**Kick-off: support rails for rack-mounted UPS units**

Our larger 2U UPS units are too heavy to hang from their front ears. Customers need a pair of length-adjustable support rails that carry the unit in a four-post 19-inch rack. We expect to sell 3,000 pairs a year. It is a low-priced accessory, so cost matters a great deal.

**Rack (EIA-310 / IEC 60297)**
- Distance between the facing sides of the front and rear posts: 700 to 950 mm.
- Clear opening 450 mm; hole columns 465.1 mm apart; holes 9.5 mm square or 7.1 mm round.
- Two units, 88.9 mm high. Holes at 6.35, 22.225 and 38.1 mm above and below the middle.
- Our standard M5 post screws, up to 16 mm long, tightened to 2.5 Nm. Posts get damaged, so any of the six holes must be usable at any rack depth.
- Leave the space beyond 12 mm outboard of the hole columns free for cables.

**UPS**
- Case 430 to 440 mm wide, up to 86 mm high and 550 mm deep, with its centre of gravity at most 300 mm behind the front posts.
- It slides in from the front and must be guided. At least 10 mm of each side must stay supported, wherever the case sits.

**Loads**
- 90 kg a pair at any length, also while the unit is half way in, without permanent bending.
- Sag at most 2 mm.
- A 200 N sideways push from the case at full length, without permanent bending.
- A 250 N pull must not draw a rail apart.

**Handling**
- At most 5 kg a pair.
- One person fits the rails with a screwdriver. Setting the length must need no other tool and leave no loose parts.

Use is indoors, in equipment rooms with occasional condensation. Processes and suppliers are open.

## Design

**What the rack leaves me**

Ninety kilograms is 441 N a rail. I rate the pair at 100 kg, so beams and joints are sized for 500 N a rail. The height is tighter than the load: 88.9 mm less an 86 mm case leaves 2.9 mm for whatever passes under the case.

Each rail is a tall web standing on edge, with a ledge along the bottom and a flange at each end that bolts to a post. The web is 88.6 mm high, nearly all of the 2U, because height is the cheapest stiffness. With the hole column 10.5 mm outboard of the web's inner face, the webs stand 444.1 mm apart, inside the 450 mm opening. This holds only if the M5 screws sit in the middle of the 9.5 mm square holes, where they have 2.25 mm of play a side, so conical washers that centre them go loose in the bag with the screws. In 7.1 mm round holes the play is 1.05 mm, so the cones must seat there too; their size is still to be set.

The ledge is 25 mm wide. Three shallow pads on each web stand 1.5 mm inboard, 441.1 mm apart across the rack, so a 440 mm case has 0.55 mm a side. A 430 mm case pushed against one side leaves 12.6 mm to the other web, and the ledge still reaches 12.4 mm under it. A 15 mm ledge would reach 2.4 mm. The ledge runs from 13 to 594 mm behind the front post, past the end of a 550 mm case. Behind it the bottom edge turns outboard as a 12 mm stiffening lip.

**Sheet thickness: the case half way in**

The hardest moment for the ledge is during installation, when the weight can rest on its front end. I take 441 N on the first 20 mm, with no help from the metal beside it. A centred 430 mm case bears 8 mm from the middle of the web's thickness: 441 × 8.05 / (20 × 2² / 6) = 266 MPa in 2 mm sheet. In 1.5 mm it would be about 460 MPa. Soft cold-rolled sheet can yield anywhere from 140 to 280 MPa, so I choose S355, in practice the cold-forming sheet HC340LA.

With the case hard against the far side the lever grows to 13.6 mm and the same sum gives 450 MPa, above yield. At 2 mm that position would leave a small local set, which the brief rules out, so the ledge rails are 2.5 mm thick: 441 × 13.85 / (20 × 2.5² / 6) = 293 MPa, and 325 MPa if the case touches the bare web. Both are below the 340 MPa of HC340LA, at the nominal rack width. Sheet of 3 mm doesn't fit under the case at all.

The thicker sheet adds 0.7 kg to the pair, which alone would put it on the 5 kg limit. Two openings of 100 × 40 mm in each web, between the pads and clear of the front end and the studs, take 0.29 kg off again. Laid flat, the rail's section is about 130 mm long, and an opening leaves 90 mm of it. Against twisting, 90 × 2.5³ = 1,400 is still more than the 130 × 2³ = 1,040 of a whole 2 mm rail.

A 2.5 mm ledge leaves 0.4 mm of height. In a rail 88 mm high an 86 mm case would end 0.45 + 2.5 + 86 − 88.9 = 0.05 mm above the 2U. At 88.6 mm the ledge sits 0.3 mm lower against the flange holes, with 0.15 mm free under it and 0.25 mm above the case. The larger share is above because a sharp-cornered case hard against a pad climbs 0.2 mm up the ledge's inside bend.

**Making it 250 mm longer**

Two telescoping pieces cover the range: 695 mm closed and 260 mm of travel, so there is 5 mm to spare at each end. The rear piece can't slide on the UPS side, because the case and the ledge are there. It goes outboard, flat against the web.

A plain strip would be the cheapest extension. A 200 N push at the rear pad, 490 mm back, puts 103 N on the rear post. Where the ledge rail ends, 263 mm from that post, the moment is 27 Nm. A strip 62 × 1.5 mm has a modulus of 23 mm³, which means over 1,100 MPa. Folded into a lipped channel 17 mm deep it has about 490 mm³, and the stress falls to 55 MPa. So the extension is a channel 62 mm high in 1.5 mm S355. Its sides pass between the post screws.

For locking I consider a row of holes with screws, but the posts set the length and a hole pitch would rarely match it. Slots with clamps fit every length. Each ledge rail carries two M5 studs, 320 mm apart, and each stud has its own slot, 5.5 mm wide and 265 mm long. A single slot for both would be 585 mm long and would split the web of a 650 mm piece almost from end to end. The slot ends stop the travel both ways.

At 950 mm the rear post carries 500 × 300 / 950 = 158 N. It acts 295 mm behind the rear stud, so the front stud takes 158 × 295 / 320 = 146 N and the rear one 304 N. These are small loads for M5.

The studs are flush clinch types, so nothing stands out on the UPS side. Outboard come a 20 mm washer to bridge the slot, a spring washer and a wing nut. Two turns back the nut off 1.6 mm, more than the 1.2 mm by which the spring washer rises, and the nut stays on its stud.

**Keeping all six holes usable**

The web's free top edge is folded over outboard, 14 mm wide, to stiffen it. That fold lies in the path of the top post screw, whose tip can reach 15 mm behind the flange. So the fold starts 18 mm behind the front flange, and its return ends 15 mm short of the closed rear flange. The bottom lip passes under the lowest screw.

The threads are drawn collars in the flanges, 4 mm long in front and 3 mm behind. Press nuts would mean 24 a pair. At 2.5 Nm a screw pulls about 2.5 / (0.2 × 0.005) = 2,500 N. The shorter thread should hold about π × 5 × 3 × 0.75 × 205 = 7 kN.

**Making 3,000 pairs**

Progressive dies for blanks this long don't pay at this number. A turret punch cuts the outlines, holes, openings and slots, and forms the pads and tapped collars. A press brake does the folds. This asks for one thickness in each piece, inside radii of at least one thickness, and round reliefs where folds end. The reliefs at the loaded ends of ledge and channel are 5 mm wide. The ledge's edge must carry no micro-joint, since the case slides over it. The ledge rails are a mirrored pair. The extension is symmetric about its slots, so one piece serves both hands. All are brushed and zinc plated; the open sections drain. Studs, washers and wing nuts are bought.

Assembly follows plating. Press two studs into each bare ledge rail from the UPS side, lay the extension over them from outboard, add washer, spring washer and wing nut, run the travel, close the rail and nip up the nuts.

**Check against the brief**

- Rack depth 700 to 950 mm: met, 695 to 955 mm.
- 2U and case height: met at nominal size, missed at the press brake's limits. The rail is 88.6 mm high, and an 86 mm case on the ledges ends 0.25 mm below the top of the 2U. A press brake sets the ledge's height to about 0.2 mm either way, so a rail can end 0.05 mm below the 2U, or a sharp-cornered case hard against a pad 0.15 mm above it; to be measured on the first rails. Still open: the ledge must be restruck to within 0.05 mm up and 0.15 mm down, or the client asked for a lower case.
- Any of the six holes at any depth: met. Screw torque: met by the estimate above.
- Cable space: met. The rail reaches 9 mm outboard of the hole column, and a slackened wing nut 10.5 mm.
- Guidance: missed in the narrowest racks, and with a flaw. EIA-310 allows the hole columns 1.6 mm either way, which can leave 439.5 mm between the pads for a 440 mm case, so the webs must stand 0.6 mm further apart. The pad walls slope at 45 degrees, but a case started hard against one web has to be nudged 1.5 mm over; the front pads need a longer lead-in.
- 10 mm of support: met at the nominal rack width, with the post screws centred by their washers. It is 12.4 mm with the case against the far pads, and 10.9 mm if its end touches the bare web. In the widest rack that falls to 9.3 mm, so the ledge must grow to 27 mm.
- 90 kg in place: the beam and studs are lightly loaded, the channel at 158 × 295 / 2,300 = 20 MPa. The relief at the front of the ledge is the most stressed spot. I estimate 220 MPa there with 100 kg in 2 mm sheet, so about 220 × 2 / 2.5 = 176 MPa in 2.5 mm; to be tested.
- 90 kg half way in: not shown. The sums above rest on a guessed 20 mm of bearing. A narrow case hard to one side gives up to 325 MPa, and 441 × 16.95 / 20.8 = 359 MPa in the widest rack, past yield, so the ledge rails need a stronger sheet such as HC420LA. The relief at the front is to be tested.
- Sag: to be tested. Taking the whole span as weak as the channel, I = 1.5 × 62³ / 12 + 2 × 15.5 × 1.5 × 30.25² = 72,000 mm⁴, and 500 N at midspan gives 0.6 mm. If the clamps slip through all the slot play, that adds about 0.7 mm there and 1 mm at the rear stud. The roll of the web is not included.
- 200 N sideways: the channel is met at 55 MPa. The reliefs are higher, so the whole rail is to be tested. Combined with the full rated load, a harder push of 250 N may take the root of the front relief past yield in one spot.
- 250 N pull: met. Even on one stud, 250 / (5 × 1.5) = 33 MPa of bearing at the slot end.
- Mass: met, 4.7 kg a pair.
- One person, screwdriver only, no loose parts when setting the length: met. The flanges are tapped, and a wing nut freed by two turns comes off only after ten.
- Condensation: zinc plating; to be tested.
- Cost: not costed, so not shown. Two sheet thicknesses and three punched shapes help; quotes for 3,000 pairs are needed before release.

design.py (build123d, millimetres) builds the pieces and their assembly, and ends with product, the parts list, where each made piece names the folder of its shop programs. Its other words: bodies: what moves as one, the first standing still; joins: how the copies of a body hold; joints: a tree, each at 0 in the pose drawn; after: joints that move first; holds_by: the pair that keeps a setting, or hand, or load; stops: copies that meet at the end of a range; order: each copy with the way it comes from, and how far; show: about six seconds of the product at work; stands: false if it is held, hung or bolted down; mounted: what a wall, door or bench holds; comes_out: pulls right out; carries: the load of its use; yearly: how many are made in a year; spec: the ratings, loads, sizes and flows of such a product.

FILE: design.py
"""Pair of telescoping 2U support rails that carry a UPS in a four-post 19-inch rack."""
from build123d import *


# Rack faces: EIA-310 / IEC 60297, 19 inch, 2U
HEIGHT = 88.6  # of the 88.9 in a 2U: sets the ledge low enough for a case 86 high
MID = HEIGHT / 2
RACK_HOLES = [side * z for z in (6.35, 22.225, 38.1) for side in (1, -1)]  # from the middle of the flange
HOLE_Y = 10.5  # hole column from the web's UPS face: columns 465.1 apart leave 444.1 between the webs
FLANGE_W, CORNER_R = 19, 2.5
THREAD, PITCH = 5, 0.8  # M5, for post screws to 16 long at 2.5 Nm
COLLAR_H = 1.5  # drawn collars lengthen the threads behind the flanges
SCREW_ROOM = 15  # for the tips of the post screws, from the face of a flange
CLOSED = 695  # over both flanges
TRAVEL = 260  # racks 700 to 950 deep, with 5 to spare at each end

STEEL = "structural steel S355"

# Ledge rail: lengths run back from the face of the front flange
T, BEND_R = 2.5, 2.5  # in 2 the ledge's front end would yield under a narrow case hard to one side
WEB_Z = MID - T - BEND_R  # the web is flat this far below its middle
RAIL_L = 687
LEDGE_W, LEDGE_FROM, LEDGE_TO = 25, 13, 594  # leaves room in the 2U for a case 86 high
FOLD_R, FOLD_FROM = 4.5, 18  # top fold
FOLD_Z = MID - FOLD_R - T  # its centre, from the middle of the web
FOLD_LEG = 5.8  # its return stiffens the rail sideways
RETURN_TO, NOTCH_TILT = CLOSED - SCREW_ROOM, 30  # behind this the fold ends so many degrees past its crown
RELIEF_W, FOLD_RELIEF_W = 5, 3  # the wide reliefs ease the loaded ends of ledge and channel
LIP_W, LIP_FROM = 12, LEDGE_TO + RELIEF_W  # the bottom lip passes under the lowest post screw
TOP_TAB, LOW_TAB = FOLD_FROM - FOLD_RELIEF_W, LEDGE_FROM - RELIEF_W  # the web keeps its full height this far
PAD_L, PAD_W, PAD_R = 29, 17, 2  # flat tops of the embossed pads, and the radius of their shoulders
PAD_H = 1.5  # 441.1 apart in the rack, the pads guide a UPS 430 to 440 wide
PAD_X, PAD_PITCH = 118, 186
PAD_Z = (11, 11, 5)  # above the middle of the web; the rear pad stands lower
PADS = [(PAD_X + n * PAD_PITCH, z) for n, z in enumerate(PAD_Z)]
OPENING_L, OPENING_W = 100, 40  # openings lighten the web
OPENING_X = (211, 405)  # between the pads, clear of the studs
STUD_D, STUD_L, STUD_POINT = 5, 15, 0.6  # flush clinch studs M5
STUD_X = (335, 655)  # the studs guide the extension and hand the UPS's weight on to it

# Extension, a lipped channel: lengths run forward from the face of the rear flange
EXT_T, EXT_R = 1.5, 1.5
EXT_L = 650
EXT_DEPTH, EXT_LIP = 17, 8
PLAY = 0.5  # under the return of the top fold
EXT_MID = FOLD_Z - FOLD_LEG - PLAY  # the channel's sides pass between the post screws
EXT_WEB_Z = EXT_MID - EXT_T - EXT_R
EXT_TAB = 7  # the web keeps the flange's height this far
CHANNEL_FROM = EXT_TAB + RELIEF_W
SLOT_W = 5.5
SLOT_FROM = [CLOSED - x for x in STUD_X]  # a slot for each stud; its ends stop the travel

# Clamp: large washer M5, spring washer DIN 127 B M5, wing nut DIN 315 M5
WASHER_D, WASHER_BORE, WASHER_T = 20, 5.3, 1.2
LOCK_D, LOCK_W, LOCK_T, LOCK_SPLIT = 9.2, 1.8, 1.2, 0.3
NUT_FOOT_D, NUT_TOP_D, NUT_BOSS_H = 10, 8, 6.5
NUT_SPAN, NUT_H, WING_T, WING_R = 25, 13, 2, 3
NUT_SEAT = T + EXT_T + WASHER_T + LOCK_T
SLACKEN = 720  # degrees: two turns let the spring washer go
NUT_OFF = 360 * (STUD_L - NUT_SEAT) / PITCH  # degrees, until the nut is off its stud

LEFT_AT, LEFT_TURN = (-653, 172, 0), 5


def fold_section(t, r, leg):
    """An open hem of 180 degrees on top of a web whose face is at x = 0; its centre is at y = 0."""
    with BuildSketch() as fold:
        with Locations((r + t, 0)):
            Circle(r + t)
            Circle(r, mode=Mode.SUBTRACT)
        split(bisect_by=Plane.XZ, keep=Keep.BOTTOM)
        with Locations((2 * r + t, 0)):
            Rectangle(t, leg, align=(Align.MIN, Align.MAX))
    return fold.sketch


def hook_section(t, r, width, leg):
    """Two bends of 90 degrees on top of a web: out along +x and down again, with the first outside corner at the origin."""
    with BuildSketch() as hook:
        with Locations((width / 2, -leg)):
            RectangleRounded(width, 2 * leg, r + t)
            RectangleRounded(width - 2 * t, 2 * (leg - t), r, mode=Mode.SUBTRACT)
        split(bisect_by=Plane.XZ.offset(leg), keep=Keep.BOTTOM)
    return hook.sketch


def angle_section(t, r, leg):
    """A bend of 90 degrees and its leg along +y, with the outside corner at the origin."""
    with BuildSketch() as angle:
        with Locations((r + t, r + t)):
            Circle(r + t)
            Circle(r, mode=Mode.SUBTRACT)
        Rectangle(r + t, r + t, align=Align.MIN, mode=Mode.INTERSECT)
        with Locations((0, r + t)):
            Rectangle(t, leg - r - t, align=Align.MIN)
    return angle.sketch


def rack_flange(t, r, width, hole_y):
    """A 2U flange with six tapped collars; it bears on the post at x = 0."""
    with BuildPart() as flange:
        with BuildSketch():
            add(angle_section(t, r, width))
        extrude(amount=MID, both=True)
        fillet(flange.edges().filter_by(Axis.X).group_by(Axis.Y)[-1], CORNER_R)
        holes = [(hole_y, z) for z in RACK_HOLES]
        with BuildSketch(Plane.YZ), Locations(*holes):
            Circle((THREAD + t) / 2)
        extrude(amount=t + COLLAR_H)
        with BuildSketch(Plane.YZ), Locations(*holes):
            Circle(THREAD / 2)
        extrude(amount=t + COLLAR_H, mode=Mode.SUBTRACT)
    return flange.part


def make_left_rail():
    """Front flange at x = 0, UPS face of the web at y = 0, middle of the web at z = 0."""
    with BuildPart() as rail:
        # web, with a relief at each end of a bend
        with BuildSketch(Plane.XZ) as web:
            with Locations((T + BEND_R, 0)):
                Rectangle(RAIL_L - T - BEND_R, FOLD_Z, align=Align.MIN)
                Rectangle(RAIL_L - T - BEND_R, WEB_Z, align=(Align.MIN, Align.MAX))
                Rectangle(TOP_TAB - T - BEND_R, MID, align=Align.MIN)
                Rectangle(LOW_TAB - T - BEND_R, MID, align=(Align.MIN, Align.MAX))
            fillet([web.vertices().group_by(Axis.Y)[end].sort_by(Axis.X)[-1] for end in (0, -1)], CORNER_R)
            with Locations((TOP_TAB + FOLD_RELIEF_W / 2, FOLD_Z)):
                Circle(FOLD_RELIEF_W / 2, mode=Mode.SUBTRACT)
            with Locations(*[(x + RELIEF_W / 2, -WEB_Z) for x in (LOW_TAB, LEDGE_TO)]):
                Circle(RELIEF_W / 2, mode=Mode.SUBTRACT)
            with Locations(*[(x, 0) for x in OPENING_X]):
                SlotOverall(OPENING_L, OPENING_W, mode=Mode.SUBTRACT)
            with Locations(*[(x, 0) for x in STUD_X]):
                Circle(STUD_D / 2, mode=Mode.SUBTRACT)
        extrude(amount=-T)
        # oval pads with rounded shoulders, hollow behind; walls at 45 degrees
        for face, mode in ((0, Mode.ADD), (-T, Mode.SUBTRACT)):
            with BuildSketch(Plane.XZ.offset(face)), Locations(*PADS):
                SlotOverall(PAD_L + 2 * PAD_H, PAD_W + 2 * PAD_H)
            extrude(amount=PAD_H, taper=45, mode=mode)
        fillet(rail.edges().group_by(Axis.Y)[0], PAD_R)
        # top fold; its return stops short of the rear flange's top screw
        with BuildSketch(Plane.YZ.offset(FOLD_FROM)), Locations((0, FOLD_Z)):
            add(fold_section(T, FOLD_R, FOLD_LEG))
        extrude(amount=RAIL_L - FOLD_FROM)
        with Locations(Location((RETURN_TO, FOLD_R + T, FOLD_Z), (-NOTCH_TILT, 0, 0))):
            Box(SCREW_ROOM, FLANGE_W, 2 * FOLD_R + 3 * T, align=(Align.MIN, Align.MIN, Align.CENTER), mode=Mode.SUBTRACT)
        # bottom lip behind the ledge
        with BuildSketch(Plane((RAIL_L, 0, -MID), x_dir=(0, 0, 1), z_dir=(-1, 0, 0))):
            add(angle_section(T, BEND_R, LIP_W))
        extrude(amount=RAIL_L - LIP_FROM)
        # ledge
        with BuildSketch(Plane((LEDGE_FROM, T, -MID), x_dir=(0, 0, 1), z_dir=(1, 0, 0))):
            add(angle_section(T, BEND_R, LEDGE_W + T))
        extrude(amount=LEDGE_TO - LEDGE_FROM)
        corners = rail.edges().filter_by(Axis.Z).filter_by_position(Axis.Z, -MID, -WEB_Z).group_by(Axis.Y)
        fillet(corners[0] + corners[-1], CORNER_R)
        add(rack_flange(T, BEND_R, FLANGE_W, HOLE_Y))
    return rail.part


def make_right_rail():
    return mirror(make_left_rail(), Plane.YZ)


def make_extension():
    """Rear flange at x = 0. Symmetric about its slots: turned over, it serves the other hand."""
    with BuildPart() as extension:
        # web with its reliefs and slots
        with BuildSketch(Plane.XZ) as web:
            with Locations((EXT_T + EXT_R, 0)):
                Rectangle(EXT_L - EXT_T - EXT_R, 2 * EXT_WEB_Z, align=(Align.MIN, Align.CENTER))
                Rectangle(EXT_TAB - EXT_T - EXT_R, HEIGHT, align=(Align.MIN, Align.CENTER))
            fillet([web.vertices().group_by(Axis.Y)[end].sort_by(Axis.X)[-1] for end in (0, -1)], CORNER_R)
            with Locations((EXT_TAB + RELIEF_W / 2, 0)), GridLocations(0, 2 * EXT_WEB_Z, 1, 2):
                Circle(RELIEF_W / 2, mode=Mode.SUBTRACT)
            with Locations(*[(x + TRAVEL / 2, 0) for x in SLOT_FROM]):
                SlotOverall(TRAVEL + STUD_D, SLOT_W, mode=Mode.SUBTRACT)
        extrude(amount=-EXT_T)
        # sides and lips of the channel
        with BuildSketch(Plane.YZ.offset(CHANNEL_FROM)):
            with Locations((0, EXT_MID)):
                add(hook_section(EXT_T, EXT_R, EXT_DEPTH, EXT_LIP))
            mirror(about=Plane.XZ)
        extrude(amount=EXT_L - CHANNEL_FROM)
        lip_ends = extension.edges().filter_by(Axis.Y).group_by(Axis.Y)[-1]
        fillet(lip_ends.group_by(lambda edge: abs(edge.center().Z))[0], CORNER_R)
        add(rack_flange(EXT_T, EXT_R, FLANGE_W - T, HOLE_Y - T))
    return extension.part


def make_stud():
    """Self-clinching stud; its ribbed head, 6.5 across and sunk flush in the web, is drawn at the shank's size"""
    with BuildPart() as stud:
        Cylinder(STUD_D / 2, STUD_L, align=(Align.CENTER, Align.CENTER, Align.MIN))
        chamfer(stud.edges().sort_by(Axis.Z)[-1], STUD_POINT)
    return stud.part


def make_washer():
    with BuildPart() as washer:
        with BuildSketch():
            Circle(WASHER_D / 2)
            Circle(WASHER_BORE / 2, mode=Mode.SUBTRACT)
        extrude(amount=WASHER_T)
    return washer.part


def make_spring_washer():
    """Drawn pressed flat; it rises to 2.4 when the nut is slackened"""
    with BuildPart() as washer:
        with BuildSketch():
            Circle(LOCK_D / 2)
            Circle(LOCK_D / 2 - LOCK_W, mode=Mode.SUBTRACT)
            Rectangle(LOCK_D, LOCK_SPLIT, align=(Align.MIN, Align.CENTER), mode=Mode.SUBTRACT)
        extrude(amount=LOCK_T)
    return washer.part


def make_wing_nut():
    with BuildPart() as nut:
        with BuildSketch(Plane.XZ) as wing:
            Polygon((NUT_TOP_D / 2, 1), (NUT_SPAN / 2, NUT_BOSS_H), (NUT_SPAN / 2, NUT_H), (NUT_SPAN / 4, NUT_H),
                    (NUT_TOP_D / 2 - 1, NUT_BOSS_H), align=None)
            fillet(wing.vertices().filter_by_position(Axis.X, NUT_SPAN / 4, NUT_SPAN), WING_R)
            mirror(about=Plane.YZ)
        extrude(amount=WING_T / 2, both=True)
        Cone(NUT_FOOT_D / 2, NUT_TOP_D / 2, NUT_BOSS_H, align=(Align.CENTER, Align.CENTER, Align.MIN))
        Hole(STUD_D / 2)
    return nut.part


RIGHT = Location((0, 0, MID))
LEFT = Location(LEFT_AT, LEFT_TURN) * Location((0, 0, MID))
STUDS = [rail * Location((back * x, 0, 0), (-90, 0, 0)) for rail, back in ((RIGHT, -1), (LEFT, 1)) for x in STUD_X]

if __name__ == "__main__":
    extension, stud, washer = make_extension(), make_stud(), make_washer()
    spring_washer, wing_nut = make_spring_washer(), make_wing_nut()
    assembly = Compound(children=[
        RIGHT * make_right_rail(),  # Right rail-1
        LEFT * make_left_rail(),  # Left rail-1
        RIGHT * Location((-CLOSED, T, 0)) * extension,  # Extension-1
        LEFT * Location((CLOSED, T, 0), (0, 180, 0)) * extension,  # Extension-2
        *[place * stud for place in STUDS],  # Stud
        *[place * Location((0, 0, T + EXT_T)) * washer for place in STUDS],  # Washer
        *[place * Location((0, 0, NUT_SEAT - LOCK_T)) * spring_washer for place in STUDS],  # Spring washer
        *[place * Location((0, 0, NUT_SEAT)) * wing_nut for place in STUDS],  # Wing nut
    ])

RAILS = ["Right rail-1", "Left rail-1"]
BACK = {"right": list(-RIGHT.x_axis.direction), "left": list(LEFT.x_axis.direction)}  # toward the rear posts
OUT = [list(place.z_axis.direction) for place in STUDS]  # away from the UPS

product = {
    "name": "UPS rack mounting rail pair",
    "yearly": 3000,
    "pieces": {
        "Right rail": {"folder": "right_rail", "material": STEEL, "finish": "zinc steel"},
        "Left rail": {"folder": "left_rail", "material": STEEL, "finish": "zinc steel"},
        "Extension": {"folder": "extension", "material": STEEL, "finish": "zinc steel"},
        "Stud": {"bought": f"STUD M{STUD_D}x{STUD_L}", "finish": "zinc steel"},
        "Washer": {"bought": "large or penny washer M5, 20 x 1.2, zinc steel", "material": "mild steel", "finish": "zinc steel",
                   "grams": 2.75},
        "Spring washer": {"bought": "spring lock washer M5, DIN 127 B, 5.1 x 9.2 x 1.2", "material": "zinc steel",
                          "finish": "zinc steel", "grams": 0.364},
        "Wing nut": {"bought": f"DIN315 M{STUD_D}", "finish": "zinc steel"},
    },
    "bodies": {"rails": RAILS, "right extension": ["Extension-1"], "left extension": ["Extension-2"],
               **{f"nut {n}": [f"Wing nut-{n}"] for n in (1, 2, 3, 4)}},
    # clinched: the web flows into a groove under the ribbed head, with no interference fit
    "joins": [[f"Stud-{n + 1}", RAILS[n // 2], "press"] for n in range(4)],
    "joints": [
        *[{"name": f"clamp {n + 1}", "type": "screw", "on": "rails", "moves": f"nut {n + 1}", "at": list(place.position),
           "axis": OUT[n], "pitch": PITCH, "range": [0, NUT_OFF], "comes_out": True} for n, place in enumerate(STUDS)],
        {"name": "right length", "type": "slide", "on": "rails", "moves": "right extension", "at": list(STUDS[1].position),
         "axis": BACK["right"], "range": [0, TRAVEL], "after": {"clamp 1": SLACKEN, "clamp 2": SLACKEN},
         "holds_by": ["Washer-2", "Extension-1"]},
        {"name": "left length", "type": "slide", "on": "rails", "moves": "left extension", "at": list(STUDS[3].position),
         "axis": BACK["left"], "range": [0, TRAVEL], "after": {"clamp 3": SLACKEN, "clamp 4": SLACKEN},
         "holds_by": ["Washer-4", "Extension-2"]},
    ],
    "stops": [
        {"joint": "right length", "at": 0, "between": ["Extension-1", "Stud-2"]},
        {"joint": "right length", "at": TRAVEL, "between": ["Extension-1", "Stud-1"]},
        {"joint": "left length", "at": 0, "between": ["Extension-2", "Stud-4"]},
        {"joint": "left length", "at": TRAVEL, "between": ["Extension-2", "Stud-3"]},
    ],
    "order": [
        {"put": RAILS},
        # the studs are clinched in the bare rails, and each extension is laid over them from outboard
        *[{"put": [f"Stud-{n + 1}"], "from": [-v for v in OUT[n]], "travel": 20} for n in range(4)],
        *[{"put": [f"Extension-{n + 1}"], "from": OUT[2 * n], "travel": 30} for n in range(2)],
        *[{"put": [f"{piece}-{n + 1}"], "from": OUT[n], "travel": 20}
          for n in range(4) for piece in ("Washer", "Spring washer", "Wing nut")],
    ],
    "show": [
        {"move": {f"clamp {n}": SLACKEN for n in (1, 2, 3, 4)}, "seconds": 0.8},
        {"move": {"right length": TRAVEL, "left length": TRAVEL}, "seconds": 2},
        {"move": {f"clamp {n}": 0 for n in (1, 2, 3, 4)}, "seconds": 0.8},
        {"move": {f"clamp {n}": SLACKEN for n in (1, 2, 3, 4)}, "seconds": 0.6},
        {"move": {"right length": 0, "left length": 0}, "seconds": 1.5},
        {"move": {f"clamp {n}": 0 for n in (1, 2, 3, 4)}, "seconds": 0.6},
    ],
    "carries": [{"on": RAILS, "newtons": 1000}],
    "stands": False,
    # each flange takes two or more M5 post screws; conical washers centre them in the 9.5 square holes,
    # and a toothed one bonds the rail to the post; they come loose in a bag
    "mounted": [*RAILS, "Extension-1", "Extension-2"],
    "spec": {
        "mates": [["Right rail-1", "rack 19 rail"], ["Left rail-1", "rack 19 rail"],
                  ["Extension-1", "rack 19 rail"], ["Extension-2", "rack 19 rail"]],
        "rated_kg": 100,
        "size": [None, None, HEIGHT],
        "grams": 4700,
        # a pull against the stops, and the UPS leaning on a rear pad
        "loads": [{"joint": "right length", "newtons": 300}, {"joint": "left length", "newtons": 300},
                  {"on": "Right rail-1", "newtons": 250, "way": OUT[0], "at": [-PADS[-1][0], -PAD_H, MID + PADS[-1][1]]}],
    },
}
